We sell plush toys online and want a walking puppy that children feed with small toy bones. It drops the bones again behind. Parcels are thrown about and unhappy parents send toys back, so it must survive both the post and the child.

1. It walks on a hard floor at 50 mm/s or more while the child holds a command, and stops on release.
2. Bones go in at the mouth. On a second command one bone, never two, drops out under the tail within 3 s. It holds at least three bones and makes a sound when fed.
3. Both commands sit in the handle of a leash at least 700 mm long, which comes off for posting.
4. The puppy fits a carton space 230 mm long, 170 mm wide and 250 mm high. With cells and leash it weighs at most 650 g.
5. It runs on 4.5 V from AA cells (IEC LR6, at most 14.5 x 50.5 mm) for two hours of walking. The cells are reached only with a tool.
6. It is for ages three and up, to EN 71-1 and EN 62115. Eyes, nose and other trim hold against a 90 N pull, paws and tail against 70 N. No filling can be reached.
7. With cells fitted it survives falls of 850 mm onto a hard floor, and the cells stay in.
8. Holding a leg, twisting the tail or blocking a bone must break nothing.
9. It looks and feels like a soft toy. The customer fits only the cells and the leash.
10. We need 100,000 a year.

The maker is a general toy factory with sewing, moulding, printing, electronics and packing lines. Its usual suppliers provide castings, stampings, springs, turned and rolled metal, foam, blown parts, motors and cartons.

**Design reasoning**

**What the toy has to carry**

Walking is a light load. If all four feet slip under 500 g at a friction of 0.5, the floor resists with 2.5 N. A child's hand is the heavy load: 70 N on a paw is almost thirty times that. So the drive is sized for walking and gives way to the hand, and the pieces that cannot give way must be strong, which the crank pins are not yet.

The bones set the rest. They are 19 mm long, 8 mm wide and 4.6 mm thick, and must slide from mouth to tail by their own weight.

**A straight fall through the body**

The bone path comes first, because everything else can move round it. Acetal on polished ABS starts to slide at about 11 degrees (friction 0.2). The chute falls 30 degrees through the torso and 40 degrees in the throat, which leaves margin when the toy leans forward. A nodding head would need a joint in this path, where a bone could catch, so the head is fixed.

The bore is 10 mm with a flat floor 4 mm below its axis, which leaves 9 mm of height. Two bones lying flat measure 9.2 mm at their knobs, so one cannot slide over the other. From the gate to the first bend there are 96 mm, room for five bones.

**One bone at a time**

A single flap would let the whole column run out. One rocker under the chute therefore carries a finger ahead of the first bone and a fork behind it. The fork rises round the second bone's waist and holds its rear knobs while the finger drops. A snail cam pulls the rocker through a relief spring and a return spring shuts it. If a bone jams, the relief spring stretches and the rod runs on, at about 3 N.

**One motor, two directions**

Walking and dropping never happen together. A second motor would add 17 g, a second bridge and a second reduction. Instead, one size 130 motor drives a selector gear with ramp teeth on both faces. Forward, one sprung pinion grips and drives the legs; backward, the other drives the cam.

The belt gives 3:1 and the gears 3 x 3 x 3.6, so the crank turns 97 times slower than the motor, at 93 rpm. The cam path is 292:1, one turn in 1.9 s.

Motor torque of 1 mN m x 97 x about 0.5 efficiency gives 0.05 N m at the crank. A front foot on the floor moves 14 mm per radian of crank, so 2.5 N asks for 0.035 N m. A worm at about 35% efficiency would deliver no more than that, so spur gears win. They are acetal, module 0.5. Most sit on 2 mm steel shafts in greased moulded holes; the crank gear runs on a boss of the gearbox case.

**Legs that give way**

Each front leg hangs on a crank pin with 3 mm throw, and a slot in it rides on a fixed shoulder pin. The paw sweeps 32 mm and lifts 6 mm. Side links drive the hind legs from the same pins. A driven shaft across the hips was the alternative, but the pin at the end of the gate's arm lies 3.4 mm from the hip axis, so the hips are separate stubs.

A clutch with V teeth sits on the square crankshaft. Its spring presses with about 13 N, and I expect it to jump near 0.08 N m, between the 0.05 N m that walking has and the 0.12 N m peak of the drive.

At the crank's front and rear dead centres the clutch cannot help. There, 70 N at the sole puts 70 x 58 / 14.3 = 280 N on the shoulder pin and 350 N on the crank pin. Both are about 8 mm across. If the pull drives the crank pin away from the shaft, the link's hub meets the torso's collar after 0.4 mm and supports it. If it drives the pin toward the shaft, as a forward pull does at the rear dead centre, nothing catches it in time: 350 N x 20 mm / 50 mm³ = 140 MPa at the pin's root, more than acetal bears. Acetal yields near 65 MPa, which is 160 N on this pin. To make the clutch jump, 160 N needs an arm of 0.5 mm, and at a friction of 0.1 the crank's pin and bearings eat up another 1.6 mm of the 3 mm throw, so the clutch jumps first only from about 45 degrees off the dead centre. Each hind leg meets a stop at 13 degrees, just past its 12 degree stride, which spares its link there. Pulled back from a dead centre, the leg puts 70 x 47 / 14 = 235 N on the link, whose buckling has to be worked out.

An arm on the left link wags the tail. The PA6 tail staff is only a stub; above it the tail is fibre and bends in the parcel.

**Hard inside, soft outside**

A fully stuffed body would let the shafts and chute shift, so the frame is a two-part ABS torso with a two-part skull. The walls are 1.6 mm and 1.4 mm. Eight screws close both, and three of them also clamp the chute. The skull leaves 6 mm for fibre, so the head feels soft.

The plush panels are sewn into bags, pulled over the frame, and glued to the torso. Each leg is a closed 1.3 mm shell in its own plush sleeve, so no moving seam can open onto filling. The mouth funnel's lip covers the cut edge of the muzzle.

At 100,000 a year, moulds suit all the plastic pieces. They ask for draft, even walls, and screw columns cored from outside. Gears, links and bones are acetal for sliding, soles are TPE for grip, and springs and contacts come from spring steel.

**Cells, leash and wiring**

Three AA cells lie in the belly, about 22 mm behind the midpoint between the leg axes, where their 69 g offsets the head. Their door has two hooks and a captive screw. It is 3 mm thick with two ribs between the cells, because the cells strike it in a fall.

A radio handle would need cells of its own and pairing. A three-core cord needs neither. It is about 800 mm long and ends in a 3.5 mm plug that pulls out.

Every lead stays on the frame, so none flexes at a joint. Six different sockets on the board make a wrong plug less likely. A light barrier senses the bone in the throat, since a bone is too light to press a switch.

**Building and repairing it**

The gearbox, chute and battery box are built as units and laid into the left torso half. The right half closes over them, then the skull. Trim is locked into the plush before it goes over the frame. The collar, the legs and then the cells come last. Once sewn, only the cells are open to the customer; a fault inside means replacing the toy.

**Check against the brief**

The model that follows still lacks the changes named under 6 and 9. Both hold up its release, the first because a paw could break off its drive.

1. Speed: to be tested. The hind feet sweep only 22 mm, which gives 2 x 22 x 1.54 = 68 mm/s without slip. Front and hind strokes differ, so some feet always slip. Stopping on release: left to the controller, to be tested.
2. Bones: capacity met, with 96 / 19 = five for the three asked. The cam's turn takes 1.9 s at rated speed; single release and total time are to be tested. Sound: a light barrier and a speaker are provided, to be tested.
3. Leash: met, about 800 mm for 700 mm, unplugs, with both buttons in its handle.
4. Size: met, about 208 x 150 x 220 mm in 230 x 170 x 250 mm. Mass: about 500 g by estimate, to be weighed.
5. Supply and tool access: met, with 3 x 1.5 V = 4.5 V, cradles of 14.6 mm in a 56 mm bay, and a screwed door. Running time: 2 Ah / 0.5 A = 4 h nominal, to be tested.
6. Pulls: missed for a front paw that is pulled toward the crankshaft within about 45 degrees of a dead centre, where the crank pin would yield. Each crank pin and its journal must become one piece of steel. The 3 mm square crankshaft, which the same pull would then bend (350 N x 25 mm / 4.5 mm³ = 1900 MPa), must grow thicker, and the clutch and the case's bearings round it must grow too, at some cost in weight. At 5 mm square the shaft would see 350 x 25 / 21 = 420 MPa, but the selector gear leaves only 3.5 mm beside its axis, too little for such a shaft with the clutch's spring round it. So the gears' sizes and centres have to be worked out anew. The other pulls are to be tested. The thinnest trim post sees 90 N / 10 mm² = 9 MPa, but the plush round its washer must hold too. A 70 N sideways pull on a hind paw can pry about 500 N onto its pivot screw, the next weak spot; its grip in the hip stub has to be worked out. Filling is enclosed; the glue lines and the other clauses of both standards need testing. The bones are small parts, barred under three; as soft toys are often graded younger, a test house must first confirm the age.
7. Falls: missed for a landing on the lower front paw, which drives its crank pin toward the shaft. At the pin's 160 N, even half the fall's 0.5 x 9.81 x 0.85 = 4.2 J takes 13 mm to stop, and the sole is 4 mm thick. The steel crank must bear this too. The rest is to be tested, the door hooks first.
8. Abuse: clutch, belt, relief spring and stops are provided, but a front leg pulled hard needs the steel crank; to be tested.
9. Soft look and customer set-up: met, with only cells and plug to fit. Soft feel: met at the head, ears and tail, but missed on the body and legs, where 2 mm of plush lies straight on the hard shells. Except round the tail's root and the leash's socket, and where a leg passes the body or swings close to the other leg on its side, 6 mm of foam must go under it, as deep as the head's fibre and sealed in as well; at most 220 x 162 mm, the puppy still fits its carton. Where the foam thins out, and how the panels are cut over it, has to be worked out with the legs and the tail moving.
10. Volume: suits moulding and sewing; not costed.

design.py (build123d, millimetres) builds the pieces and their assembly, and ends with product, the parts list, where each made piece names the folder of its shop programs. Its other words: bodies: what moves as one, the first standing still; joins: how the copies of a body hold; joints: a tree, each at 0 in the pose drawn; flexible: thin and springy; loops: pins that close a linkage; couples: gears, screws, belts and cables; followers: pushed along until they touch; springs: their two ends; cables: drawn only; order: each copy with the way it comes from, and how far; show: about six seconds of the product at work; along: threaded on before the wire is fixed; beside: lies by the product; pushed: stays until it is moved on; bends: pressed aside as the other moves; yearly: how many are made in a year; spec: the ratings, loads, sizes and flows of such a product; drives: what moves each axis. Part 1 of 4:

FILE: design.py
"""Walking plush puppy that is fed little bones and drops them again. X forward, Y to its left, Z up."""

import functools
import math

from build123d import *


# ---- General sizes
PLUSH = 2.0
WALL = 1.6
DRAFT = 1.0
PIN_DRAFT = 0.6
PLAY = 0.2
LEAD_IN, RIB_T = 0.5, 1.2
CORNER_R, ROOT_R = 0.8, 0.65  # inside corners between walls, and those of thin walls and ribs
BLEND_R, WEB_R = 1.2, 1.5  # corners that another fillet runs round: of a wall, and between boss and rib
STAKE_RIM, STAKE_H, STAKE_PLAY = 0.7, 0.9, 0.15  # heat-staked studs: the head's overhang and height, and the play in the hole
SCREW_D, SCREW_PILOT, SCREW_CLEAR, SCREW_ROOM = 2.6, 2.2, 2.8, 5.6  # self-tapping screws
WASHER_SCREW_D, WASHER_PILOT, WASHER_HEAD = 3, 2.5, 9

# ---- Neck and collar
NECK_X, NECK_Z, NECK_TILT, NECK_R = 39, 111, 20, 37.5
COLLAR_W, COLLAR_T = 13, 1.5
STITCH_FROM, STITCH_TO, STITCH_EDGE, THREAD_D = -130, -104, 4.2, 0.5  # the box stitch over the collar's ends
LAP_AT, HEM_EDGE = -99, 5.4  # the stitched edge of its outer end, and the stitching along its two hems
DECK_H, DECK_SLOPE = 3, 12  # the torso's top, above the collar's middle
SPIGOT_R, SPIGOT_H = 25, 24
PADDING = 6  # fibre between skull and plush


def polar(centre, distance, angle):
    """The point of the side view that lies so far from centre, at that angle above the forward direction."""
    return centre[0] + distance * math.cos(math.radians(angle)), centre[1] + distance * math.sin(math.radians(angle))


def slant(origin, angle, along, across):
    """The point of the side view along and across a line that rises at that angle."""
    return polar(polar(origin, along, angle), across, angle + 90)


def neck(forward, up):
    return slant((NECK_X, NECK_Z), -NECK_TILT, forward, up)


def neck_row(up, radius):
    return (*neck(-radius, up), *neck(radius, up), radius, radius, 2, 2)


# ---- The forms under the plush. A row is one section: its two ends in the side view (x, z, x, z),
# its half width outward and inward, and how full it is at each end (2 is an ellipse). A row without width closes the form.
TORSO = (
    (-71, 58, -71, 58, 0, 0, 2.3, 2.3),
    (-70, 77.5, -69, 36.5, 17.5, 17.5, 2.3, 2.5),
    (-60.5, 93.5, -58.5, 24.5, 30, 30, 2.3, 3.2),
    (-47.5, 103, -38, 26, 36, 36, 2.4, 3.8),
    (-33.5, 109.5, -12, 30, 36.5, 36.5, 2.5, 3.8),
    (-20.5, 114, 18, 34, 36.5, 36.5, 2.7, 3.6),
    (-10, 116.5, 46.5, 41, 36.5, 36.5, 2.8, 3.2),
    (-3, 117.5, 68, 54.5, 36.5, 36.5, 2.6, 2.8),
    (2, 120, 74, 76, 36.5, 36.5, 2.2, 2.4),
    neck_row(1, NECK_R),
    neck_row(13, NECK_R),
)
HEAD = (
    neck_row(-4, 27),
    neck_row(COLLAR_W / 2, NECK_R),
    (0, 148.5, 90.5, 109, 50, 50, 2.1, 2.2),
    (-4, 173, 99, 121.5, 57, 57, 2.2, 2.3),
    (9.5, 200.5, 103, 136, 58, 58, 2.2, 2.3),
    (39, 217, 104, 147, 52, 52, 2.2, 2.2),
    (70.5, 214, 105, 153.5, 39.5, 39.5, 2.1, 2.1),
    (88.5, 206, 108.5, 158.5, 29, 29, 2, 2),
    (105.5, 203, 117, 167.5, 21.5, 21.5, 2, 2),
    (118, 185.5, 118, 185.5, 0, 0, 2, 2),
)
TAIL = (
    (-66, 82.5, -46, 95.5, 11.5, 11.5, 2, 2),
    (-74, 97.5, -55, 106.5, 10.5, 10.5, 2, 2),
    (-79, 119, -61, 119, 9, 9, 2, 2),
    (-75, 137.5, -60, 129.5, 8.5, 8.5, 2, 2),
    (-58, 147, -53.5, 134, 7.5, 7.5, 2, 2),
    (-43.5, 145, -46, 135, 5.5, 5.5, 2, 2),
    (-39, 137.5, -39, 137.5, 0, 0, 2, 2),
)
EAR = (  # from the place where it lies on the head
    (-21, 4, -21, 4, 0, 0, 2.3, 2.3),
    (-17.5, 12.5, -18, -6.5, 6, 6, 2.3, 2.3),
    (-9.5, 18, -9.5, -13, 9, 9, 2.3, 2.3),
    (2, 20, 1.5, -19, 8.5, 8.5, 2.3, 2.3),
    (14, 19, 14, -23, 4.5, 4.5, 2.3, 2.3),
    (26.5, 16, 26.5, -20, 5.5, 5.5, 2.3, 2.3),
    (37.5, 11, 38, -7.5, 4, 4, 2.3, 2.3),
    (43, 3, 43, 3, 0, 0, 2.3, 2.3),
)
FORE = (
    (-4, -64.5, 17.5, -64.5, 10, 7, 2.2, 2.2),
    (-11, -53, 26, -52, 14, 14, 2.2, 2.2),
    (-9.5, -41, 23, -38.5, 13.5, 15, 2.2, 2.2),
    (-10.5, -27, 19, -26, 12, 9.5, 2.2, 2.2),
    (-14, -10, 17, -9, 10, 3.5, 2.1, 2.1),
    (-16, 5, 16, 6, 9, 3, 2, 2),
    (-15, 17.5, 14, 18.5, 7, 3, 2, 2),
    (-8.5, 26, 9.5, 26, 4, 2.5, 2, 2),
    (1, 29, 1, 29, 0, 0, 2, 2),
)
HIND = (  # from the hip, with the paw flat on the floor
    (-7, -53.5, 24.5, -54, 13, 8, 2.2, 2.2),
    (-13, -42.5, 38.5, -48, 17, 11, 2.2, 2.2),
    (-16, -32.5, 44.5, -34, 17, 8, 2.2, 2.2),
    (-19, -23, 35.5, -21, 14, 3.5, 2.2, 2.2),
    (-20, -14, 26, -13.5, 12, 3, 2.1, 2.1),
    (-20, -1, 23, -5, 10, 3, 2, 2),
    (-15, 11.5, 20, 6.5, 8.5, 3, 2, 2),
    (-5.5, 19, 12.5, 15, 5, 2.5, 2, 2),
    (4.5, 20, 4.5, 20, 0, 0, 2, 2),
)
FORE_INNER, HIND_INNER = (0.56, 0.42), (0.52, 0.4)  # share of the leg that its inner panel is formed over, and that it covers

# ---- Seams between panels, in the side view
PATCH_SEAM = ((-82, 66), (-66, 68), (-52, 71), (-40, 80), (-33, 93), (-34, 106), (-41, 118))
FACE_SEAM = ((6, 219), (20, 211), (38, 210), (55, 208), (68, 199), (74, 181), (70, 160), (55, 143), (37, 135), (26, 127), (22, 116))
CROWN_SEAM = ((-3, 208), (5, 196), (11, 180), (13, 160), (13, 140), (12, 118))
FAR = 300

# ---- Places on the head: share of the way from neck to muzzle, angle round from the top of the head
EYE_AT, NOSE_AT, BOW_AT, EAR_AT = (0.745, 48), (0.885, 0), (0.485, 39), (0.365, 66)
EAR_DROOP, BOW_TURN = 20, 0
LINING_T, SINK, NOSE_SINK = 2, 0.5, 1
EYE_D, EYE_H = 16, 3.6
NOSE_W, NOSE_L, NOSE_H = 18, 13, 7.5
BOW_L, BOW_KNOB, BOW_SPREAD, BOW_WAIST = 45, 8, 4, 6
STUD_D, STUD_RIB = 3.8, 1  # safety posts, and the ribs that brace them
LOCK_D, LOCK_T, LOCK_HUB, LOCK_H = 11, 1.2, 6.6, 3

# ---- Legs, hidden parts
CRANK, THROW, SHOULDER_RISE = (44, 65), 3, 14
HIP, HIP_ARM, TOE_LIFT = (-36, 51), 14, 12  # at mid-stride the hind paws stand on their heels
LINK_L = math.hypot(CRANK[0] - HIP[0], THROW)
SEAM_Y, LEG_WALL, LEG_PLATE, LEG_ROOM = 40, 1.3, 1.4, 0.95  # where a leg's two shells meet, their walls, and the share of it that is hollow
PAD_Y = SEAM_Y - LEG_PLATE - PLAY  # the faces of the torso's collars, which the legs' plates cover
FORE_HUB, HIND_HUB, HUB_L, HUB_FLOOR, LEG_HEAD = 13, 14.4, 5.6, 1.4, 10
FORE_PEGS, HIND_PEGS, LEG_PEG, LEG_PEG_L = ((-10, 8), (9, -10)), ((-13, -3), (18, -18)), 2.4, 2.5
GUIDE_PIN, GUIDE_FOOT, GUIDE_TIP = 8, 10.6, 43  # the shoulder pins and the hips' stops, which run greased in the legs' slots
STOP_R, STOP_SWING = 12.5, 13  # a hind leg that is forced past its stride meets the stop, and spares its link
CRANK_PIN, HIP_JOURNAL, HIP_SQUARE, HIP_POST, HIP_ARM_T = 8, 12, 8, 4.5, 3
LINK_Y, LINK_T, LINK_W, LINK_HUB, LINK_RIB, LINK_RIB_END = 22.2, 2.5, 8, 11, (1.3, 3), 7
LINK_HOLES, LINK_PEG = (10, 21), 2.5
CRANK_HOLE, CRANK_COLLAR = LINK_HUB + 2 * THROW + 0.8, 21.4
POST, SHOULDER, HIP_STOP = polar(HIP, HIP_ARM, 90), polar(CRANK, SHOULDER_RISE, 90), polar(HIP, STOP_R, 0)
HIP_ARM_Y = LINK_Y + LINK_T + PLAY
HIP_BOSS_D, HIP_BOSS_Y = 15.6, HIP_ARM_Y + HIP_ARM_T + PLAY
HIP_RIBS, HIP_BRIDGE = ((HIP, 180, 17), (HIP, 90, 24), (HIP, -90, 13.5), (HIP_STOP, 0, 15)), 5  # root, slope and length; the web between hip and stop
SHOULDER_RIB, SHOULDER_STEP = 17, 7.5  # behind and ahead of the shoulder pin
SOLE_T, SOLE_Y, HEM_Z = 4, 2.8, 1.5
FORE_FOOT, HIND_FOOT = (7.5, THROW - CRANK[1]), (9, -HIP[1])  # middle of the sole, from the leg's pivot
FORE_SOLE, HIND_SOLE = (25, 18), (34, 20)
SOLE_PEG, SOLE_BOSS = 2.4, (6.8, 8.4)

# ---- Gear train, with grease on its bearings, ramps and clutch
MODULE, PRESSURE, SHIFT, THINNING = 0.5, 20, 0.25, 0.04
PINION, WHEEL, BIG_WHEEL = 10, 30, 36
GEAR_W, PINION_W, CRANK_GEAR_W = 2.5, 4.2, 3.2
SHAFT_D, SHAFT_L, LONG_SHAFT_L, LONG_SHAFT_Y = 2, 38, 40, -15
SHAFT_Y, SHAFT_BOSS, BEARING_FUNNEL, BEARING_END = -SHAFT_L / 2, 4.6, 0.7, 20.4  # the lid's funnels catch shafts that lean by 0.9
TIGHT_BORE, FREE_BORE, END_PLAY, KNURL_L = 1.94, 2.1, 0.2, 2.6  # straight knurls, 2.08 over their crests, bite into the tight bores
SQUARE, CRANKSHAFT_L, SHAFT_TIP, JOURNAL_D, JOURNAL_Y = 3, 42, 2.6, 8, 10
CROSS_PIN, CROSS_PIN_L, CROSS_PIN_Y = 1.2, 10, 19.6  # ISO 2338; it keeps the eccentric on the crankshaft
CROSS_TIGHT, CROSS_FREE = 1.18, 1.25  # its holes in the crankshaft and in the eccentric
CRANK_BOSS, PILOT_RING, PILOT_L = 11, 13.6, 3  # the crank gear runs on the case's boss
NEAR = MODULE * (PINION + WHEEL) / 2  # the shafts' play in their holes opens each mesh by 0.1
WIDE = MODULE * (PINION + BIG_WHEEL) / 2
SELECTOR = polar(CRANK, WIDE - 0.05, 165)  # closer, for the play of the crank gear on its boss
SECOND = polar(SELECTOR, NEAR, 80)
FIRST = polar(SECOND, NEAR, 140)
IDLER = polar(SELECTOR, NEAR, 235)
CAM = polar(IDLER, WIDE, 150)
BELT_SPAN, BELT_SLOPE, BELT_D, BELT_Y = 25, 7, 1.5, 22.6
MOTOR = polar(FIRST, BELT_SPAN, BELT_SLOPE)
SMALL_PULLEY, BIG_PULLEY, PULLEY_W = 3, 9, 3.6  # radii to the belt's middle
MOTOR_D, MOTOR_FLATS, MOTOR_L, MOTOR_NOSE, MOTOR_TAIL, MOTOR_TAGS, MOTOR_EDGE = 20.1, 15.1, 25, 6.15, 9.9, 8.3, 1  # size 130
SELECTOR_W, RAMPS, RAMP_H, RAMP_L, RAMP_R, RAMP_SLACK = 3, 3, 0.7, 3.4, (2.3, 4.2), 1
COUPLER_D, COUPLER_DISC, COUPLER_L, SPRING_SEAT_Y = 9, 1.2, 6.8, 13.8
MESH_Y, SECOND_Y, CAM_GEAR_Y = 5, 9.8, 8.7  # inner faces of the wheels
CLUTCH_D, CLUTCH_TEETH, CLUTCH_H, CLUTCH_DISC, CLUTCH_SLEEVE = 12.4, 8, 0.8, 1.4, 6.2
VEE_FOOT, VEE_TOP = 0.33, 0.05  # half widths of a V tooth, as shares of its radius
CAM_BASE, CAM_LIFT, CAM_W, CAM_RISE, CAM_STEP = 3, 5, 2.8, (25, 300), 330
BOX_Y, BOX_SPLIT = 16.4, -14  # the gearbox's floors and its joint
ROD_SLOPE, BOX_REAR = 16, -10.4
BOX_OUTLINE = (
    slant(CAM, ROD_SLOPE, BOX_REAR, -8), (27, 50.2), (48, 54.2), (55.5, 59), (62.4, 79), (62.4, 95.6), (43, 95.6), (15, 88),
    slant(CAM, ROD_SLOPE, BOX_REAR, 13),
)
BOX_SCREWS = ((57.8, 73.9), (9.9, 78.1), (35.5, 90.8), (36.7, 54.4))  # their bosses join the wall
WIRE_WAYS = (((45, 96.4), 90), ((58.5, 96.4), 90), ((12, 86), 138))
BOX_BOSS, BOX_SOCKET, LID_BOSS, STEADY_L = 5.4, 3.3, 6.4, 3
LID_TABS, TAB_W, TAB_L = ((0, 0.5), (3, 0.3), (6, 0.55)), 4, 6  # side of the outline and share of it; they enter the case before a shaft meets the lid
STEADIES, STEADY_Y, GUSSET = BOX_SCREWS[:2], BOX_Y + WALL + 0.1, 8  # where the torso's halves hold the gearbox

OUTLET, CHUTE_SLOPE, THROAT_SLOPE = (-73, 56), 30, 40  # the chute still falls 26 degrees when the toy rests nose down
CHUTE_BORE, CHUTE_FLOOR, CHUTE_D, CHUTE_START = 10, 4, 13, 6  # the floor is flat, so that a bone's knobs don't wedge
CHUTE_RUN, LOWER_BEND, THROAT_RUN, UPPER_BEND, MOUTH_RUN = 122, 40, 78, 35, 5
FIN_T, SOCKET_D, SOCKET_L, RIM_D, RIM_FACES = 1.5, 15.4, 5, 17, (-0.8, 0.5)
FUNNEL_L, MOUTH_D = 12, 20
LIP_AT, LIP_TILT, LIP_D, LIP_T = 13, 18, 24, 1.3  # the funnel's lip lies on the muzzle's plush and shuts the filling in
TONGUE = ((1.7, 5.8, 2), (1.4, 5.4, FUNNEL_L + 1), (1.1, 4.4, FUNNEL_L + 4), (0.7, 2, FUNNEL_L + 6))  # half thickness, half width, place
BONE_L, BONE_KNOB, BONE_SPREAD, BONE_WAIST = 19, 4.6, 1.7, 3
BONES_IN_CHUTE, DROPPED_BONE, DROPPED_TURN = ((-5, -2.6), (35.5, -1.65)), (-34, 82), -70
GATE_S, GATE_T, GATE_SWING, GATE_W, GATE_PIN = 38, -11.5, 25, 2.2, 3
FINGER, FORK = (-13.1, 12.8), (12, 12.8)  # place and height; the fork rises round the next bone's waist, and holds its rear knobs
FORK_W, FORK_GAP, FORK_FLOOR, FORK_BEVEL = 6.8, 4.2, -1, 1
FORK_WAY, STRIP_W, STRIP_T = (10.2, 18.2), 3.6, 1.25  # its window in the chute, and the strip of floor between its prongs
ROD_Y = BOX_SPLIT - PLAY
ROD_T, ROD_W, ROD_NOSE, ROD_PEG = 2, 7.8, 7.5, 3
# Springs: wire, outside diameter, active coils, free length, fitted length
GATE_SPRING, GATE_SPRING_Y = (0.35, 4.4, 22, 16.5, 23), -11.7  # it pulls the gate shut with 0.7 to 1.2 N
RELIEF_SPRING, RELIEF_SPRING_Y = (0.4, 4.4, 24, 17.2, 30), -18.6  # the rod pulls the gate open through it: 2.2 N, and 3 N if the gate is blocked
EYE_ROOM, EYE_FIN = 0.4, 5.2  # from a spring's middle to the head and the fin that keep its eye on the post
COUPLER_SPRING = (0.25, 3.4, 5, 7.5, SPRING_SEAT_Y - SELECTOR_W / 2 - COUPLER_L)
CLUTCH_SPRING = (0.8, 6.3, 9, 17.5, JOURNAL_Y + MESH_Y - CLUTCH_H - CLUTCH_DISC)


def chute(along, across):
    return slant(OUTLET, CHUTE_SLOPE, along, across)


def bend_end(start, radius, first, last):
    """The end of a bend that turns from one slope to another."""
    way = math.copysign(90, last - first)
    return polar(polar(start, radius, first + way), radius, last - way)


THROAT_START = bend_end(chute(CHUTE_RUN, 0), LOWER_BEND, CHUTE_SLOPE, THROAT_SLOPE)
THROAT_END = polar(THROAT_START, THROAT_RUN, THROAT_SLOPE)
MOUTH_START = bend_end(THROAT_END, UPPER_BEND, THROAT_SLOPE, CHUTE_SLOPE)
CHUTE_END = polar(MOUTH_START, MOUTH_RUN, CHUTE_SLOPE)
GATE = chute(GATE_S, GATE_T)
GATE_ARM = CAM_LIFT / 2 / math.sin(math.radians(GATE_SWING / 2))
GATE_ARM_SLOPE = ROD_SLOPE - 90 - GATE_SWING / 2
GATE_DRIVE = polar(GATE, GATE_ARM, GATE_ARM_SLOPE)
HOOK_REACH = (GATE_PIN + 0.1 + RELIEF_SPRING[0]) / 2
SPRING_POST = polar(GATE_DRIVE, GATE_SPRING[4] - 2 * HOOK_REACH, 180)
RELIEF_POST = polar(GATE_DRIVE, RELIEF_SPRING[4] - 2 * HOOK_REACH, ROD_SLOPE)


def throat(along, across):
    return slant(THROAT_START, THROAT_SLOPE, along, across)


# ---- Tail drive
TAIL_ROOT, TAIL_SLOPE, TAIL_HOLE = (-61, 93.3), 125, 15
STAFF_D, STAFF_BORE, STAFF_COLLAR, STAFF_TOP = 7, 4.2, 10.4, 16  # above the staff the tail is only fibre, and bends
STAFF_PAD, STAFF_RIB, STAFF_SEAT = (-3.4, 0.8), (-7.9, -6.5), 13  # its two bearings; the first takes push and pull
CUP_AHEAD, CUP_FOOT, CUP_RIM = 1.7, (11.2, 3.4), (10.7, 9)  # radius and height; the cup shuts the sleeve's root
LEVER_DROP, LEVER_D, LEVER_R, LEVER_SLOT, ARM_T = 16.5, 4, 10, 2.3, 2
LEVER_L = 19  # to each side; its ends are the tail's stops, and meet the torso's screw columns just past the wag
LEVER = polar(TAIL_ROOT, -LEVER_DROP, TAIL_SLOPE)

# ---- Battery box for three AA cells (IEC LR6: 14.5 x 50.5 at most)
BELLY, BELLY_SLOPE = (-17, 29.1), 8
CELL_D, CELL_L, CELL_PITCH, CELL_Z = 14.4, 50.3, 14.8, 7.35
BAY_L, BAY_W, BAY_H, LEDGE_Z = 56, 44.8, 15, 3
CRADLE_X, CRADLE_D = 15, 14.6
LEDGE_REAR, LEDGE_FRONT, LEDGE_LEAN, LEDGE_R, TONGUE_W, TONGUE_L = -37, 42, 3, 4, 12, 2.5
DOOR_SCREW, SWITCH_AT, HOOK_Y, HOOK_W = (35.5, -11), (35.5, 11), 13, 7
HOOK_X, HOOK_T, HOOK_LAP = -33.2, 1.4, 1.8
DOOR_T, DOOR_RIB = 3, (1.4, 4)
DOOR_SCREW_L, INSERT_D, INSERT_L, INSERT_FLANGE = 8, 3.5, 3.4, (5, 0.6)  # M2.5; the insert's knurl stands out from this diameter
KEEPER_D, KEEPER_T = 4.8, 0.5  # the washer that keeps the door's screw captive
CONTACT_T, CONTACT_W, CONTACT_FOOT, CONTACT_R = 0.3, 6, 9, 1.2
CONTACT_BENDS, CONTACT_LEAF, CONTACT_TIP, LEAD_HOLE, LEAD_BACK = (100, -40), 7.4, 2, 1.2, 7.2
CONTACT_X = 25  # where the foot's bend begins
STAKE_D, STAKE_BACK = 2, 3.5
SWITCH_BODY, SWITCH_KNOB, SWITCH_TRAVEL, SWITCH_PINS = (6.8, 12.8, 6.4), 3.8, 2.2, 4.7  # SS12D10

# ---- Shell screws and electrics
TORSO_SCREWS = ((-59, 41), (46.8, 46.3), (67.6, 66.6))
CHUTE_SCREWS = (chute(18.5, 11.2), chute(50.5, 19.5))  # these clamp the chute's fins as well
HEAD_SCREWS = (neck(-14, 17), (38, 196))
SCOOPS = ((TORSO_SCREWS[1], -70, 12.5), (TORSO_SCREWS[2], -12, 11), (CHUTE_SCREWS[0], 160, 18), (CHUTE_SCREWS[1], 112, 19.5))  # column, slope, floor
SKULL_WALL, CROWN_Z, CHIN_CUT = 1.4, 210.7, 3  # the crown is flat, so that the gate's vestige lies sunk
THROAT_SCREW = throat(63, 11.5)
COLUMN_D, COLUMN_FLOOR, COLUMN_GRIP, COLUMN_PILOT = 8.2, 2.6, 9, 5.2
SPEAKER, SPEAKER_D, SPEAKER_Y, SPEAKER_RIM, SPEAKER_T = (32.5, 97.5), 28, 27.6, 2, 5
SPEAKER_RING, SPEAKER_BOSS = SPEAKER_D + 2.6, 5.6
SPEAKER_SEAT = ((0.2, 0), (0.15, SPEAKER_RIM), (-0.7, SPEAKER_RIM), (-0.9, 15))  # out from its rim, and up
SPEAKER_SCREWS = [polar(SPEAKER, SPEAKER_D / 2 + 2.9, turn) for turn in (180, -30)]
CHUTE_PEGS, PEG_D = (chute(72, 10), chute(90, 10), throat(20, -9)), 2
JACK, JACK_Y, JACK_HOLE, JACK_BUSH = (4, 88), 34, 11, 4.5
BOARD_S, BOARD_T, BOARD_Y, BOARD_L, BOARD_W, BOARD_THICK = 80, 1, 9, 50, 26, 1.6
BOARD_HOLES = ((-20, 9.6), (20, 9.6))
SOCKET_ROW, SOCKET_H, LEAD_D = -9, 6, 0.8
SOCKETS = {
    "cells": (-19.75, 2, 2.5),  # JST EH, 3 A
    "leash": (-11, 3, 2),  # JST PH
    "cam": (-2.75, 2, 1.5),  # JST ZH
    "speaker": (5, 2, 1.25),  # Molex PicoBlade, 1 A
    "motor": (12.5, 2, 2),  # JST PH, 2 A
    "throat": (20.5, 3, 1.5),  # JST ZH
}
CAM_SWITCH, CAM_SWITCH_SLOPE = slant(CAM, ROD_SLOPE, 8.9, 11), -57  # the rod's nose presses its leaf by 1.2
BEAM, BEAM_Y, BEAM_D = throat(44, -2), 10.6, 2  # a light barrier, since a bone is too light to press a switch
OPTIC_D, OPTIC_L, OPTIC_LEGS = 3, 4.3, 1.27  # T-1 case
LEAF_BODY, LEAF_BLADE, LEAF_HOLES, LEAF_PEG, LEAF_SEAT = (8, 4.4, 4), (11, 0.12, 1.8), (-2, -6), 1.6, 1.2

# ---- Leash handle
HANDLE_AT, HANDLE_TURN, COIL_AT, COIL_R = (95, 100), 30, (138, 182), 30
HANDLE_HEAD, HANDLE_GRIP, HANDLE_L, HANDLE_H = 24, 15, 62, 9
HANDLE_SCREWS = ((-10, 12.5), (-10, -12.5), (HANDLE_L, 0))
KEY_BOARD, KEY_BOARD_X, KEY_BOARD_Z, KEY_HOLES, KEY_Y = (24, 30), 7, -3, ((7.5, 0), (-7.5, 0)), 8.5
KEY_PADS = [(-9.5, 4.6 + 3.6 * k) for k in range(3)]
BUTTON_D, KEY_H, KEY_TRAVEL, KEY_HOLE_D, CORD_D = 12, 5, 0.3, 2.5, 3
KEY_Z = KEY_BOARD_Z + BOARD_THICK
KEY_PLAY, CORD_GRIPS, GRIP_D = 0.4, (-16, -19), 2.4
BUTTON_FLANGE = HANDLE_H - WALL - KEY_PLAY - KEY_Z - KEY_H


# ---- Helpers
def tan(angle):
    return math.tan(math.radians(angle))


def at(point, y=0.0):
    return Vector(point[0], y, point[1])


def side(y, centre=(0, 0), angle=0):
    """A plane that shows the side view at y, with its x along that angle."""
    return Plane(at(centre, y), x_dir=at(polar((0, 0), 1, angle)), z_dir=(0, -1, 0))


def across(centre, angle):
    """A plane through centre whose normal rises at that angle; its y is the dog's."""
    return Plane(at(centre), x_dir=at(polar((0, 0), 1, angle - 90)), z_dir=at(polar((0, 0), 1, angle)))


def pin(start, end, d, draft=PIN_DRAFT):
    """A round pin or hole, d across at its start and narrowing by the draft."""
    start, end = Vector(start), Vector(end)
    length, base = (end - start).length, Plane(start, z_dir=end - start)
    return Solid.make_cone(d / 2, d / 2 - length * tan(draft), length, base) if draft else Solid.make_cylinder(d / 2, length, base)


def post(centre, y0, y1, d, draft=PIN_DRAFT):
    return pin(at(centre, y0), at(centre, y1), d, draft)


def hub(z0, z1, d, draft=PIN_DRAFT, centre=(0, 0)):
    return pin((*centre, z0), (*centre, z1), d, draft)


def peg(start, end, d, lead=LEAD_IN):
    """A drafted pin, d across at its start, with a lead-in at its end."""
    start, end = Vector(start), Vector(end)
    length = (end - start).length
    r = d / 2 - (length - lead) * tan(PIN_DRAFT)
    return turned([(0, 0), (d / 2, 0), (r, length - lead), (r - lead, length), (0, length)], Plane(start, z_dir=end - start))


def socket(start, end, d, lead=LEAD_IN, draft=PIN_DRAFT):
    """A hole, d across behind the lead-in at its start."""
    start, end = Vector(start), Vector(end)
    length = (end - start).length
    r = d / 2 - (length - lead) * tan(draft)
    return turned([(0, 0), (d / 2 + lead, 0), (d / 2, lead), (r, length), (0, length)], Plane(start, z_dir=end - start))


def stud(start, end, d, staked):
    """A stud whose spare length is melted down to a head that begins at end."""
    start, end = Vector(start), Vector(end)
    length, rim, radius = (end - start).length, d / 2 + STAKE_RIM, lambda h: d / 2 - h * tan(PIN_DRAFT)
    spare = length + STAKE_H * (rim / radius(length + STAKE_H)) ** 2
    head = [(radius(length), length), (rim, length), (rim, length + STAKE_H), (0, length + STAKE_H)]
    tip = [(radius(spare), spare - 0.3), (radius(spare) - 0.3, spare), (0, spare)]
    return turned([(0, 0), (d / 2, 0), *(head if staked else tip)], Plane(start, z_dir=end - start))


def block(x0, x1, y0, y1, z0, z1, draft=0.0, plane=Plane.XY):
    """A block with those sides at z0, narrowing by the draft toward z1."""
    lean = abs(z1 - z0) * tan(draft)
    rims = [Wire.make_polygon([(x0 + e, y0 + e, z), (x1 - e, y0 + e, z), (x1 - e, y1 - e, z), (x0 + e, y1 - e, z)]) for e, z in ((0, z0), (lean, z1))]
    solid = Solid.make_loft(rims, ruled=True) if draft else Solid.make_box(x1 - x0, y1 - y0, abs(z1 - z0), Plane((x0, y0, min(z0, z1))))
    return plane * solid


def turned(profile, plane=Plane.XY):
    """The solid of a profile of (radius, height) about the plane's normal."""
    return plane * Solid.revolve(Face(Wire.make_polygon([(r, 0, h) for r, h in profile])), 360, Axis.Z).rotate(Axis.Z, -90)


def limb(*circles):
    """The flat outline round a chain of circles (x, y, radius)."""
    faces = []
    for (x0, y0, r0), (x1, y1, r1) in zip(circles, circles[1:]):
        way = math.degrees(math.atan2(y1 - y0, x1 - x0))
        spread = math.degrees(math.acos((r0 - r1) / math.hypot(x1 - x0, y1 - y0)))
        a = [polar((x0, y0), r0, way + turn) for turn in (spread, 180, -spread)]
        b = [polar((x1, y1), r1, way + turn) for turn in (-spread, 0, spread)]
        edges = [Edge.make_three_point_arc(*a), Edge.make_line(a[2], b[0]), Edge.make_three_point_arc(*b), Edge.make_line(b[2], a[0])]
        faces.append(Face(Wire(edges)))
    return faces[0].fuse(*faces[1:]).clean().face() if faces[1:] else faces[0]


def grown(face, by):
    return Face(face.outer_wire().offset_2d(by))


def slab(face, y0, y1, draft=0.0):
    """A flat outline of the side view, from y0 to y1, narrowing by the draft."""
    face = side(y0) * face
    if face.normal_at().Y * (y1 - y0) < 0:
        face = -face
    return Solid.extrude_taper(face, (0, y1 - y0, 0), draft) if draft else Solid.extrude(face, (0, y1 - y0, 0))


def disc(centre, d):
    return Face(Wire.make_circle(d / 2, Plane((*centre, 0))))


def bar(start, end, width=RIB_T):
    return limb((*start, width / 2), (*end, width / 2))


def blended(face):
    """A flat outline with all its corners rounded."""
    def sharp(corner):
        first, second = (edge.tangent_at(Vector(corner)) for edge in face.edges() if edge.distance_to(corner) < 1e-4)
        return abs(first.dot(second)) < 0.999
    return face.fillet_2d(BLEND_R, [corner for corner in face.vertices() if sharp(corner)])


def web(faces, y0, y1):
    """Bosses and ribs of the side view as one body: they have those outlines at y0, and grow by the draft toward the wall at y1."""
    parts = [Solid.extrude_taper(grown(face, (y1 - y0) * tan(PIN_DRAFT)), (0, 0, y1 - y0), PIN_DRAFT) for face in faces]
    body = parts[0].fuse(*parts[1:]).solid()
    return side(y1) * body.fillet(WEB_R, [edge for edge in new_edges(*parts, combined=body) if edge.bounding_box().size.Z > 1])


def off_joint(edges):
    """Those edges of a left half that leave the joint at y = 0."""
    return ShapeList(edge for edge in edges if edge.position_at(0.5).Y > 0.01).sort_by(Axis((0, 0, 0), (1, 2, 3)))


def round_roots(shell, radius=CORNER_R):
    """Rounds the corners between the wall of a half shell and what was last added to it."""
    fillet(off_joint(shell.edges(Select.NEW)), radius)


def rounded_cut(solid, tool, radius):
    """A left half less the tool, with the edges of that cut rounded."""
    rest = solid.cut(tool).solid()
    return rest.fillet(radius, off_joint(new_edges(solid, tool, combined=rest)))


@functools.cache
def course(rows):
    """Smooth curves through a form's rows: its section at any share of its length, and that length."""
    knots = [((r[0] + r[2]) / 2, (r[1] + r[3]) / 2, (r[2] - r[0]) / 2, (r[3] - r[1]) / 2, *r[4:]) for r in rows]
    steps = [
        math.hypot(math.dist(a[:4], b[:4]), math.dist(p[:2], q[:2]), b[4] - a[4]) / math.sqrt(3)
        for a, b, p, q in zip(rows, rows[1:], knots, knots[1:])
    ]
    last, slopes = len(steps), []
    for column, values in enumerate(zip(*knots)):
        rate = [(b - a) / h for a, b, h in zip(values, values[1:], steps)]
        m, size = [0.0] * (last + 1), 2 <= column <= 5
        for _ in range(30):
            m[0] = (3 * rate[0] - m[1]) / 2 if size or rows[0][4] else 0
            m[last] = (3 * rate[-1] - m[last - 1]) / 2 if size or rows[-1][4] else 0
            for i in range(1, last):
                m[i] = (steps[i] * (3 * rate[i - 1] - m[i - 1]) + steps[i - 1] * (3 * rate[i] - m[i + 1])) / (2 * (steps[i - 1] + steps[i]))
        slopes.append(m)

    def section(share):
        s, k = share * sum(steps), 0
        while k < last - 1 and s > steps[k]:
            s, k = s - steps[k], k + 1
        t, h = s / steps[k], steps[k]
        return [
            (1 + 2 * t) * (1 - t) ** 2 * a + t * (1 - t) ** 2 * h * m[k] + t * t * (3 - 2 * t) * b + t * t * (t - 1) * h * m[k + 1]
            for a, b, m in zip(knots[k], knots[k + 1], slopes)
        ]

    return section, sum(steps)


def on_form(rows, share, turn, inward=False):
    x, z, dx, dz, outer, inner, first, second = course(rows)[0](share)
    c, s = -math.cos(math.radians(turn)), math.sin(math.radians(turn))
    n = second if c > 0 else first
    r = (abs(c) ** n + abs(s) ** n) ** (-1 / n)
    return Vector(x + dx * r * c, (inner if inward else outer) * r * s, z + dz * r * c)


def spot(rows, share, turn, grow=0.0, inward=False):
    """A point on the left half of a form that has grown all round, and its normal. The form leans in from its seam by the draft."""
    along = on_form(rows, share + 1e-4, turn, inward) - on_form(rows, share - 1e-4, turn, inward)
    normal = along.cross(on_form(rows, share, turn + 0.05, inward) - on_form(rows, share, turn - 0.05, inward)).normalized()
    point = on_form(rows, share, turn, inward) + normal * grow
    return point - Vector(normal.X, 0, normal.Z) * point.Y * tan(1.5 * DRAFT), normal


@functools.cache
def half(rows, grow=0.0, inward=False, upto=1.0):
    """The left half of a form as a solid; a closed end is left with a small flat."""
    length, count, around = course(rows)[1], 36, 18
    first, last = (0 if rows[0][4] else 1.2 / length), min(upto, 1 if rows[-1][4] else 1 - 1.2 / length)
    grid = [[spot(rows, first + (last - first) * i / count, 180 * j / around, grow, inward)[0] for j in range(around + 1)] for i in range(count + 1)]
    for i in (0, -1):
        flat = (grid[i][-1] - grid[i][0]).cross(Vector(0, 1, 0)).normalized()
        grid[i] = [p - flat * flat.dot(p - grid[i][0]) for p in grid[i]]
    skin = Face.make_surface_from_array_of_points(grid, tol=0.03, min_deg=3, max_deg=3)
    *seams, end_a, end_b = skin.edges().sort_by(lambda edge: edge.position_at(0.5).Y)
    chords = [Edge.make_line(end.position_at(0), end.position_at(1)) for end in (end_a, end_b)]
    return Solid(Shell([skin, Face(Wire([end_a, chords[0]])), Face(Wire([end_b, chords[1]])), Face(Wire([*seams, *chords]))]))


def stuffing(rows, first, count=14, fill=0.96):
    """Both halves of a form as one solid, a little under size."""
    rings = []
    for i in range(count + 1):
        share = first + (0.97 - first) * i / count
        points = [on_form(rows, share, turn, turn > 180) for turn in range(15, 360, 30)]
        middle = at(course(rows)[0](share))
        rings.append(Wire([Edge.make_spline([middle + (p - middle) * fill for p in points], periodic=True, parameters=list(range(13)))]))
    return Solid.make_loft(rings)


def beside_seam(seam, way):
    """Corners that close a seam round all that lies behind it (way -1) or ahead of it (1)."""
    ends = [(x, z + math.copysign(FAR, z - other[1])) for (x, z), other in ((seam[-1], seam[0]), (seam[0], seam[-1]))]
    return [seam[-1], ends[0], (way * FAR, ends[0][1]), (way * FAR, ends[1][1]), ends[1], seam[0]]


def past_seam(seam, way):
    return slab(Face(Wire([Edge.make_spline([Vector(p) for p in seam]), *Wire.make_polygon(beside_seam(seam, way), close=False).edges()])), -10, 80)


def on_head(place, turn=0.0):
    """The plane that touches the head's plush at a place on its left side, with its x forward."""
    point, normal = spot(HEAD, *place, PLUSH)
    ahead = Vector(1, 0, 0) - normal * normal.X
    return Plane(point, x_dir=ahead.rotate(Axis((0, 0, 0), normal), turn), z_dir=normal)


def other_side(plane):
    flip = lambda v: Vector(v.X, -v.Y, v.Z)
    return Plane(flip(plane.origin), x_dir=flip(plane.x_dir), z_dir=flip(plane.z_dir))


NECK_PLANE = across((NECK_X, NECK_Z), 90 - NECK_TILT)
BELLY_PLANE = across(BELLY, 90 + BELLY_SLOPE)
OUTLET_PLANE = across(OUTLET, CHUTE_SLOPE)
MOUTH_PLANE = across(CHUTE_END, CHUTE_SLOPE)
TAIL_PLANE = across(TAIL_ROOT, TAIL_SLOPE)
TAIL_HEM = across(polar(TAIL_ROOT, 1.8, TAIL_SLOPE), TAIL_SLOPE + 6)
BAY_OUTER_L, BAY_OUTER_W = BAY_L + 2 * WALL, BAY_W + 2 * WALL
EYE_PLANE, NOSE_PLANE, BOW_PLANE, EAR_PLANE = on_head(EYE_AT), on_head(NOSE_AT), on_head(BOW_AT, BOW_TURN), on_head(EAR_AT, EAR_DROOP)


def body_holes(hand):
    """Holes in the plush of one flank, round the collars behind the legs and for the leash."""
    collars = [(CRANK, CRANK_COLLAR + 0.6), (HIP, HIP_BOSS_D + 0.4), (SHOULDER, GUIDE_FOOT + 0.4), (HIP_STOP, GUIDE_FOOT + 0.4)]
    return collars + [(JACK, JACK_HOLE)] * (hand > 0)


def ledge_outline(more=0.0):
    """Of the battery box's ledge and its opening in the belly: the ends lean for the torso's mould, and the corners are round."""
    y = BAY_OUTER_W / 2 + more
    rear, front, lean = LEDGE_REAR - more, LEDGE_FRONT + more, y * tan(LEDGE_LEAN)
    face = Face(Wire.make_polygon([(rear, 0), (rear + lean, -y), (front - lean, -y), (front, 0), (front - lean, y), (rear + lean, y)]))
    return face.fillet_2d(LEDGE_R + more, [corner for corner in face.vertices() if abs(corner.Y) > 1])


def round_notch(plane, d, start, end):
    return plane * hub(start, end, d, 0).rotate(Axis.Z, -90)


def above(plane, height=0.0):
    return block(-150, 150, -150, 150, height, height + 150, plane=plane)


def below(plane, height=0.0):
    return block(-150, 150, -150, 150, height - 150, height, plane=plane)


@functools.cache
def plush(rows, inward=False, upto=1.0):
    return half(rows, PLUSH, inward, upto).cut(half(rows, 0.0, inward, upto))


def finish(part, hand):
    """The left piece as drawn, or its mirror image."""
    return part if hand > 0 else part.mirror(Plane.XZ)


def plush_eye(plane, d):
    """A hole through the plush, square to it."""
    return round_notch(plane, d, -PLUSH - 3, 3)


def make_body_panel(hand):
    with BuildPart() as panel:
        add(plush(TORSO))
        add(above(NECK_PLANE, COLLAR_W / 2), mode=Mode.SUBTRACT)
        add(past_seam(PATCH_SEAM, -1), mode=Mode.SUBTRACT)
        add(block(LEDGE_REAR - PLAY, LEDGE_FRONT + PLAY, -5, BAY_OUTER_W / 2 + PLAY, -10, 12, plane=BELLY_PLANE), mode=Mode.SUBTRACT)
        add(round_notch(OUTLET_PLANE, SOCKET_D + PLAY, -12, 14), mode=Mode.SUBTRACT)
        add([post(centre, 25, 45, d, 0) for centre, d in body_holes(hand)], mode=Mode.SUBTRACT)
    return finish(panel.part, hand)


def make_rump_patch(hand):
    with BuildPart() as panel:
        add(plush(TORSO))
        add(past_seam(PATCH_SEAM, 1), mode=Mode.SUBTRACT)
        add(round_notch(TAIL_PLANE, TAIL_HOLE, -12, 12), mode=Mode.SUBTRACT)
    return finish(panel.part, hand)


@functools.cache
def head_plush():
    return plush(HEAD).cut(below(NECK_PLANE, COLLAR_W / 2))


def make_head_back(hand):
    with BuildPart() as panel:
        add(head_plush())
        add(past_seam(CROWN_SEAM, 1), mode=Mode.SUBTRACT)
    return finish(panel.part, hand)


def make_head_side(hand):
    with BuildPart() as panel:
        add(head_plush())
        add(past_seam(CROWN_SEAM, -1), mode=Mode.SUBTRACT)
        add(past_seam(FACE_SEAM, 1), mode=Mode.SUBTRACT)
        if hand > 0:
            add(plush_eye(BOW_PLANE, STUD_D + PLAY), mode=Mode.SUBTRACT)
    return finish(panel.part, hand)


def make_face_panel(hand):
    with BuildPart() as panel:
        add(head_plush())
        add(past_seam(FACE_SEAM, -1), mode=Mode.SUBTRACT)
        add(round_notch(MOUTH_PLANE, MOUTH_D, 0, 25), mode=Mode.SUBTRACT)
        add([plush_eye(EYE_PLANE, STUD_D + PLAY), plush_eye(NOSE_PLANE, STUD_D + PLAY)], mode=Mode.SUBTRACT)
    return finish(panel.part, hand)


def make_ear(hand):
    with BuildPart() as panel:
        add(plush(EAR))
    return finish(panel.part, hand)


def ear_outline(count=24):
    return [(p.X, p.Z) for turn, way in ((0, 1), (180, -1)) for p in [spot(EAR, (i + 0.5) / count, turn, PLUSH)[0] for i in range(count)][::way]]


def make_ear_lining():
    with BuildPart() as lining:
        with BuildSketch():
            with BuildLine():
                Spline(*ear_outline(), periodic=True)
            make_face()
        extrude(amount=LINING_T)
    return lining.part


def make_tail_panel(hand):
    with BuildPart() as panel:
        add(plush(TAIL))
        add(below(TAIL_HEM), mode=Mode.SUBTRACT)
    return finish(panel.part, hand)


def make_outer_panel(rows, foot, hand):
    with BuildPart() as panel:
        add(plush(rows))
        add(below(Plane.XY, foot[1] + HEM_Z), mode=Mode.SUBTRACT)
    return finish(panel.part, hand)


def make_inner_panel(rows, foot, reach, hand):
    with BuildPart() as panel:
        add(plush(rows, True, reach[0]))
        add([below(Plane.XY, foot[1] + HEM_Z), above(inner_hem(rows, reach))], mode=Mode.SUBTRACT)
    return finish(panel.part, -hand)


def inner_hem(rows, reach):
    """The plane at which a leg's inner panel ends under the body."""
    x, z, dx, dz = course(rows)[0](reach[1])[:4]
    return across((x, z), 90 + math.degrees(math.atan2(dz, dx)))


def make_collar():
    with BuildPart() as collar:
        with BuildSketch(Plane.XY.offset(-COLLAR_W / 2)):
            Circle(NECK_R + PLUSH + COLLAR_T)
            Circle(NECK_R + PLUSH, mode=Mode.SUBTRACT)
        extrude(amount=COLLAR_W)
    return collar.part


# ---- Fibre filling, as it lies in the toy
def make_head_filling(hand):
    with BuildPart() as filling:
        add(half(HEAD, -0.05))
        add(half(HEAD, 0.05 - PADDING), mode=Mode.SUBTRACT)
        add([below(NECK_PLANE, COLLAR_W / 2), round_notch(MOUTH_PLANE, MOUTH_D, -8, 25)], mode=Mode.SUBTRACT)
        add([round_notch(plane, LOCK_D + 1, -12, 0) for plane in (EYE_PLANE, NOSE_PLANE, *[BOW_PLANE] * (hand > 0))], mode=Mode.SUBTRACT)
    return finish(filling.part, hand)


def make_tail_filling():
    with BuildPart() as filling:
        add(stuffing(TAIL, 0.05, 9))
        add([below(TAIL_PLANE, CUP_RIM[1] + 0.05), round_notch(TAIL_PLANE, STAFF_D + 0.1, 0, STAFF_TOP + 0.05)], mode=Mode.SUBTRACT)
    return filling.part


# ---- Face and trim
def safety_post(start, staked, sink=SINK):
    """Through the plush and its lock washer."""
    return stud((0, 0, start), (0, 0, sink - SINK - PLUSH - LOCK_H), STUD_D, staked)


def cross_ribs(length, width, z0, z1):
    """They brace a safety post against the shell round it."""
    t = STUD_RIB / 2
    return block(-length / 2, length / 2, -t, t, z0, z1, -PIN_DRAFT).fuse(block(-t, t, -width / 2, width / 2, z0, z1, -PIN_DRAFT))


def make_eye(staked=True):
    r = EYE_D / 2
    with BuildPart() as eye:
        with BuildSketch(Plane.XZ):
            with BuildLine():
                TangentArc((0, EYE_H), (r, 0.8), tangent=(1, 0))
                Polyline((r, 0.8), (r, 0), (r - 2.4, 0), (r - 2.8, 0.8), (0, EYE_H - 1.8), (0, EYE_H))
            make_face()
        revolve(axis=Axis.Z)
        add([hub(EYE_H - 1.5, SINK, STUD_D + 2.4, 20), safety_post(SINK, staked)])
    return eye.part


def dome(length, width, height, steps=(0, 25, 50, 70, 84)):
    levels = [polar((0, 0), 1, angle) for angle in steps]
    rings = [Wire.make_ellipse(length / 2 * size, width / 2 * size, Plane.XY.offset(height * rise)) for size, rise in levels]
    return Solid.make_loft(rings)


def make_nose(staked=True):
    with BuildPart() as nose:
        add(dome(NOSE_L, NOSE_W, NOSE_H))
        add(dome(NOSE_L - 2 * WALL, NOSE_W - 2 * WALL, NOSE_H - WALL), mode=Mode.SUBTRACT)
        add(cross_ribs(NOSE_L, NOSE_W, NOSE_SINK - SINK, NOSE_H) & dome(NOSE_L - WALL, NOSE_W - WALL, NOSE_H - WALL / 2))
        add([hub(NOSE_H - 1, 0, STUD_D + 0.3), safety_post(0, staked, NOSE_SINK)])
    return nose.part


def bone_shape(length, knob, spread, waist):
    """Four knobs on a round waist, along x."""
    reach = length / 2 - knob
    knobs = [Solid.make_sphere(knob, Plane((x, y, 0), x_dir=(0, y, 0), z_dir=(0, 0, 1))) for x in (reach, -reach) for y in (spread, -spread)]
    return pin((-reach, 0, 0), (reach, 0, 0), 2 * waist, 0).fuse(*knobs)


def make_bow(staked=True):
    with BuildPart() as bow:
        add(bone_shape(BOW_L, BOW_KNOB, BOW_SPREAD, BOW_WAIST))
        split(bisect_by=Plane.XY)
        add(bone_shape(BOW_L - 4, BOW_KNOB - 2, BOW_SPREAD - 0.6, BOW_WAIST - 2), mode=Mode.SUBTRACT)
        add(cross_ribs(BOW_L / 2, BOW_L / 2, 0, BOW_WAIST) & pin((-BOW_L / 2, 0, 0), (BOW_L / 2, 0, 0), 2 * BOW_WAIST - 2, 0))
        add(safety_post(BOW_WAIST - 1.2, staked))
    return bow.part


def make_lock_washer():
    with BuildPart() as washer:
        add([hub(0, LOCK_T, LOCK_D, 0), hub(LOCK_T, LOCK_H, LOCK_HUB, 2)])
        add(hub(0, LOCK_H, STUD_D + STAKE_PLAY, 0), mode=Mode.SUBTRACT)
    return washer.part


def make_bone():
    with BuildPart() as bone:
        add(bone_shape(BONE_L, BONE_KNOB / 2, BONE_SPREAD, BONE_WAIST / 2))
    return bone.part


# ---- Shells: the right halves take the screws' heads, the left halves their threads
def column(centre, y, inside):
    return post(centre, y, 70, COLUMN_D, -PIN_DRAFT) & inside


def column_holes(centre, y, hand, more=0.0):
    floor = y + (COLUMN_GRIP if hand > 0 else COLUMN_FLOOR)
    shank = post(centre, y - 1.2, floor, SCREW_PILOT) if hand > 0 else post(centre, y, floor, SCREW_CLEAR, 0)
    return [post(centre, floor, 70, SCREW_ROOM + more, -PIN_DRAFT), shank]


def add_columns(shell, plain, over_fins, hand, inside):
    """Screw columns; those that meet have a spigot, the others clamp the chute's fins, whose spigots stand in the left ones."""
    add([column(centre, 0, inside) for centre in plain] + [column(centre, FIN_T, inside) for centre in over_fins])
    round_roots(shell)
    if hand > 0:
        add([post(centre, 0, -1, COLUMN_PILOT, 5) for centre in plain])
    seats = [(centre, FIN_T) for centre in over_fins] if hand > 0 else [(centre, 0) for centre in plain]
    add([socket(at(centre, y), at(centre, y + 1.2), COLUMN_PILOT + 0.15, 0.3, 5) for centre, y in seats], mode=Mode.SUBTRACT)
    add([hole for centres, y in ((plain, 0), (over_fins, FIN_T)) for centre in centres for hole in column_holes(centre, y, hand)], mode=Mode.SUBTRACT)


def under_deck(lift):
    """All that lies below the shallow cone on top of the torso."""
    rise = tan(DECK_SLOPE)
    return turned([(0, -160), (160, -160), (160, DECK_H + lift - (160 - NECK_R) * rise), (0, DECK_H + lift + NECK_R * rise)], NECK_PLANE)


@functools.cache
def torso_form(inset):
    """The torso's left half with its neck spigot, so far inside its outer face."""
    spigot = round_notch(NECK_PLANE, 2 * (SPIGOT_R - inset), -3, SPIGOT_H + 20 * inset) & block(-FAR, FAR, 0, FAR, -FAR, FAR)
    trunk = (half(TORSO, -inset) & under_deck(-inset)).solid()
    trunk = trunk.fillet(CORNER_R + WALL - inset, off_joint(trunk.faces().filter_by(GeomType.CONE).edges()))
    form = trunk.fuse(spigot).solid()
    return form.fillet(CORNER_R + inset, off_joint(new_edges(trunk, spigot, combined=form)))


def rib(plane, x0, x1, z0, z1, inside):
    """A rib from the joint of the halves out to the wall, between those sides in a plane's x and z."""
    return block(x0, x1, -z1, -z0, 0, 45, -PIN_DRAFT, Plane(plane.origin, x_dir=plane.x_dir, z_dir=(0, 1, 0))) & inside


def hip_web():
    """The hip's bearing and its stop's boss, ribbed to the flank."""
    ribs = [bar(root, polar(root, length, slope)) for root, slope, length in HIP_RIBS]
    return web([disc(HIP, HIP_BOSS_D - 0.3), bar(HIP, HIP_STOP, HIP_BRIDGE), disc(HIP_STOP, GUIDE_PIN), *ribs], HIP_BOSS_Y, PAD_Y)

def shoulder_web():
    """The shoulder pin's boss, ribbed to the flank and to the gearbox's front cup. It steps down under the belt and the link."""
    cup = STEADIES[0]
    ribs = [bar(SHOULDER, polar(SHOULDER, SHOULDER_RIB, 180)), bar(SHOULDER, cup), bar(polar(cup, GUSSET, 90), polar(cup, GUSSET, -90))]
    body = web([disc(SHOULDER, GUIDE_PIN), *ribs, disc(cup, LID_BOSS + 3)], STEADY_Y, PAD_Y)
    return body.cut(block(-2 * SHOULDER_RIB, SHOULDER_STEP, -10, 10, 0, HIP_BOSS_Y, -DRAFT, side(HIP_BOSS_Y, SHOULDER)))


def speaker_seat():
    level = SPEAKER_Y - SPEAKER_RIM
    room = turned([(0, 0), *[(SPEAKER_D / 2 + r, h) for r, h in SPEAKER_SEAT], (0, 15)], Plane(at(SPEAKER, level), z_dir=(0, 1, 0)))
    return web([disc(SPEAKER, SPEAKER_RING), *[disc(centre, SPEAKER_BOSS) for centre in SPEAKER_SCREWS]], level, PAD_Y).cut(room)


def scoops(more=0.0):
    """Where a screw's counterbore leaves the wall at a slant, it is opened outward, so that the wall ends in a land."""
    return [slab(bar(centre, polar(centre, 8, slope), SCREW_ROOM + 0.4 + more), floor, 35, -PIN_DRAFT) for centre, slope, floor in SCOOPS]


def torso_notches(more=0.0):
    """Openings in the joint of the halves: battery box, outlet and tail."""
    tongues = block(
        LEDGE_REAR - TONGUE_L - 0.3, LEDGE_FRONT + TONGUE_L + 0.3, -5, TONGUE_W / 2 + PLAY, LEDGE_Z - 0.1, LEDGE_Z + WALL + 0.1,
        plane=BELLY_PLANE,
    )
    outlet = round_notch(OUTLET_PLANE, SOCKET_D + 0.1 + more, -12, CHUTE_START + SOCKET_L)
    bay = Solid.extrude(BELLY_PLANE.offset(-10) * ledge_outline(PLAY + more), BELLY_PLANE.z_dir * 22) & block(-FAR, FAR, 0, FAR, -FAR, FAR)
    return [bay, tongues, outlet, round_notch(TAIL_PLANE, STAFF_D + PLAY + more, -9, 3)]


def torso_bores(more=0.0):
    """For the crank pin and the hip, and the cores of the guide pins."""
    return [
        *[post(centre, HIP_BOSS_Y, GUIDE_TIP - WALL, GUIDE_PIN - 2 * WALL + more) for centre in (SHOULDER, HIP_STOP)],
        post(CRANK, 25, 39, CRANK_HOLE + more), socket(at(HIP, HIP_BOSS_Y), at(HIP, 39), HIP_JOURNAL + PLAY + more),
    ]


def key_hole(more=0.0):
    """In the neck's spigot, for the skull's column that keys the head to it."""
    return post(HEAD_SCREWS[0], 8, 26, COLUMN_D + 0.9 + more, 1)


def jack_recess(more=0.0):
    return post(JACK, JACK_Y, 45, JACK_HOLE - 0.6 + more, -2)


def make_torso(hand):
    inside, guides, seat = torso_form(WALL / 2), (SHOULDER, HIP_STOP), STAFF_SEAT / 2
    tail_pad = turned([(0, STAFF_PAD[0]), (seat, STAFF_PAD[0]), (seat, STAFF_PAD[1] - 0.15), (0, STAFF_PAD[1] + 0.15)], TAIL_PLANE)
    with BuildPart() as shell:
        add(torso_form(0))
        add([post(centre, 26, PAD_Y, d) for centre, d in ((CRANK, CRANK_COLLAR), (HIP, HIP_BOSS_D), *[(centre, GUIDE_FOOT) for centre in guides])])
        add([peg(at(centre, 28), at(centre, GUIDE_TIP), GUIDE_PIN + 0.25) for centre in guides])
        add(tail_pad & block(-FAR, FAR, 0, FAR, -FAR, FAR))
        add(torso_form(WALL), mode=Mode.SUBTRACT)
        add([boss & inside for boss in (hip_web(), shoulder_web(), post(STEADIES[1], STEADY_Y, 45, LID_BOSS + 3, -PIN_DRAFT))])
        round_roots(shell)
        add([rib(BELLY_PLANE, x - 0.7, x + 0.7, -3, LEDGE_Z + WALL + 3, inside) for x in (LEDGE_REAR - 1.5, LEDGE_FRONT + 1.5)])
        round_roots(shell, ROOT_R)
        add_columns(shell, TORSO_SCREWS, CHUTE_SCREWS, hand, inside)
        add(scoops(), mode=Mode.SUBTRACT)
        add([rib(TAIL_PLANE, -seat, seat, *levels, inside) for levels in (STAFF_RIB, STAFF_PAD)])
        add([socket(at(centre, STEADY_Y), at(centre, 45), LID_BOSS + PLAY) for centre in STEADIES], mode=Mode.SUBTRACT)  # cups for the gearbox
        if hand > 0:
            add(post(JACK, JACK_Y - WALL, 45, JACK_HOLE + 3, -2) & inside)
            add([jack_recess(), post(JACK, 25, JACK_Y, 6.1, 0)], mode=Mode.SUBTRACT)
        else:
            add(speaker_seat() & inside)
            round_roots(shell, ROOT_R)
            add([post(polar(SPEAKER, 7, turn), 28, 45, 3, 0) for turn in range(0, 360, 60)], mode=Mode.SUBTRACT)  # sound holes
            add([post(centre, SPEAKER_Y - SPEAKER_RIM, 39, WASHER_PILOT) for centre in SPEAKER_SCREWS], mode=Mode.SUBTRACT)
        add([*torso_bores(), key_hole()], mode=Mode.SUBTRACT)
        for notch in torso_notches():
            add(notch, mode=Mode.SUBTRACT)
    return finish(shell.part, hand)


def skull_notches():
    """For the neck and the mouth. Under the mouth the chin is cut back square, where it would run out along the funnel."""
    chin = block(CHIN_CUT, 20, -25, 8, 0, 20, 3, Plane(MOUTH_PLANE.origin, x_dir=MOUTH_PLANE.x_dir, z_dir=(0, 1, 0)))
    return [under_deck(0.3), round_notch(NECK_PLANE, 2 * SPIGOT_R + 0.6, -5, 14), round_notch(MOUTH_PLANE, MOUTH_D - 1, -7, 25), chin]


def skull_form(inset):
    return half(HEAD, -PADDING - inset).cut(above(leaning(Plane.XY.offset(CROWN_Z - inset), 1)))


def make_skull(hand):
    with BuildPart() as shell:
        add(skull_form(0))
        add(skull_form(SKULL_WALL), mode=Mode.SUBTRACT)
        for notch in skull_notches():
            add(notch, mode=Mode.SUBTRACT)
        add_columns(shell, HEAD_SCREWS, [THROAT_SCREW], hand, half(HEAD, -PADDING - SKULL_WALL / 2))
    return finish(shell.part, hand)


# ---- Treat path
def chute_path(past=0.0):
    start, turn = chute(CHUTE_START - past, 0), chute(CHUTE_RUN, 0)
    way = lambda slope: at(polar((0, 0), 1, slope))
    return Wire([
        Edge.make_line(at(start), at(turn)),
        Edge.make_tangent_arc(at(turn), way(CHUTE_SLOPE), at(THROAT_START)),
        Edge.make_line(at(THROAT_START), at(THROAT_END)),
        Edge.make_tangent_arc(at(THROAT_END), way(THROAT_SLOPE), at(MOUTH_START)),
        Edge.make_line(at(MOUTH_START), at(polar(CHUTE_END, past, CHUTE_SLOPE))),
    ])


def half_tube(d, past=0.0, floor=None):
    """Round, or with a flat floor so far below its axis."""
    r, start = d / 2, across(chute(CHUTE_START - past, 0), CHUTE_SLOPE)
    corner = (floor - 0.08, math.sqrt(r ** 2 - (floor - 0.08) ** 2)) if floor else (r, 0)
    sides = Wire.make_polygon([(-r, 0), *[(floor, 0)] * bool(floor), corner], close=False)
    return Solid.sweep(start * Face(Wire([Edge.make_three_point_arc(corner, (0, r), (-r, 0)), *sides.edges()])), chute_path(past))


def board_point(x, y):
    return chute(BOARD_S + x, BOARD_T + y)


def gate_ways():
    """The slot for the gate's finger, and room for its hub."""
    y, corners = GATE_W / 2 + PLAY, [chute(GATE_S + s, t) for s, t in ((-4.5, -15.5), (4.5, -15.5), (4.5, -6.8), (-4.5, -6.8))]
    return [block(-19, -11.6, -1, y, 4, 8, plane=across(GATE, CHUTE_SLOPE + 90)), slab(Face(Wire.make_polygon(corners)), 0, y)]


def fork_window():
    """For a prong of the gate's fork, beside the strip of floor on which the bones slide past. It opens outward."""
    edge, under, outside = STRIP_W / 2, CHUTE_FLOOR + STRIP_T, CHUTE_D / 2 + 0.5
    strip = [(under, 0), (under - 0.05, edge - 0.7), (CHUTE_FLOOR + 0.5, edge), (CHUTE_FLOOR - 0.1, edge)]
    section = [(outside, 0), *strip, (CHUTE_FLOOR - 0.85, FORK_W / 2 + 2 * PLAY), (CHUTE_FLOOR - 1, outside), (outside, outside)]
    ends = [Wire.make_polygon([(x, y, s + way * y * tan(3)) for x, y in section]) for s, way in zip(FORK_WAY, (-1, 1))]
    return across(chute(GATE_S, 0), CHUTE_SLOPE) * Solid.make_loft(ends, ruled=True)


def eye_fin(plane, start):
    """On a post that stands along the plane's normal: it ends where the gate spring's eye lies, and stands across the spring."""
    return block(-RIB_T / 2, RIB_T / 2, -EYE_FIN / 2, EYE_FIN / 2, start, -GATE_SPRING_Y - EYE_ROOM, PIN_DRAFT, plane)
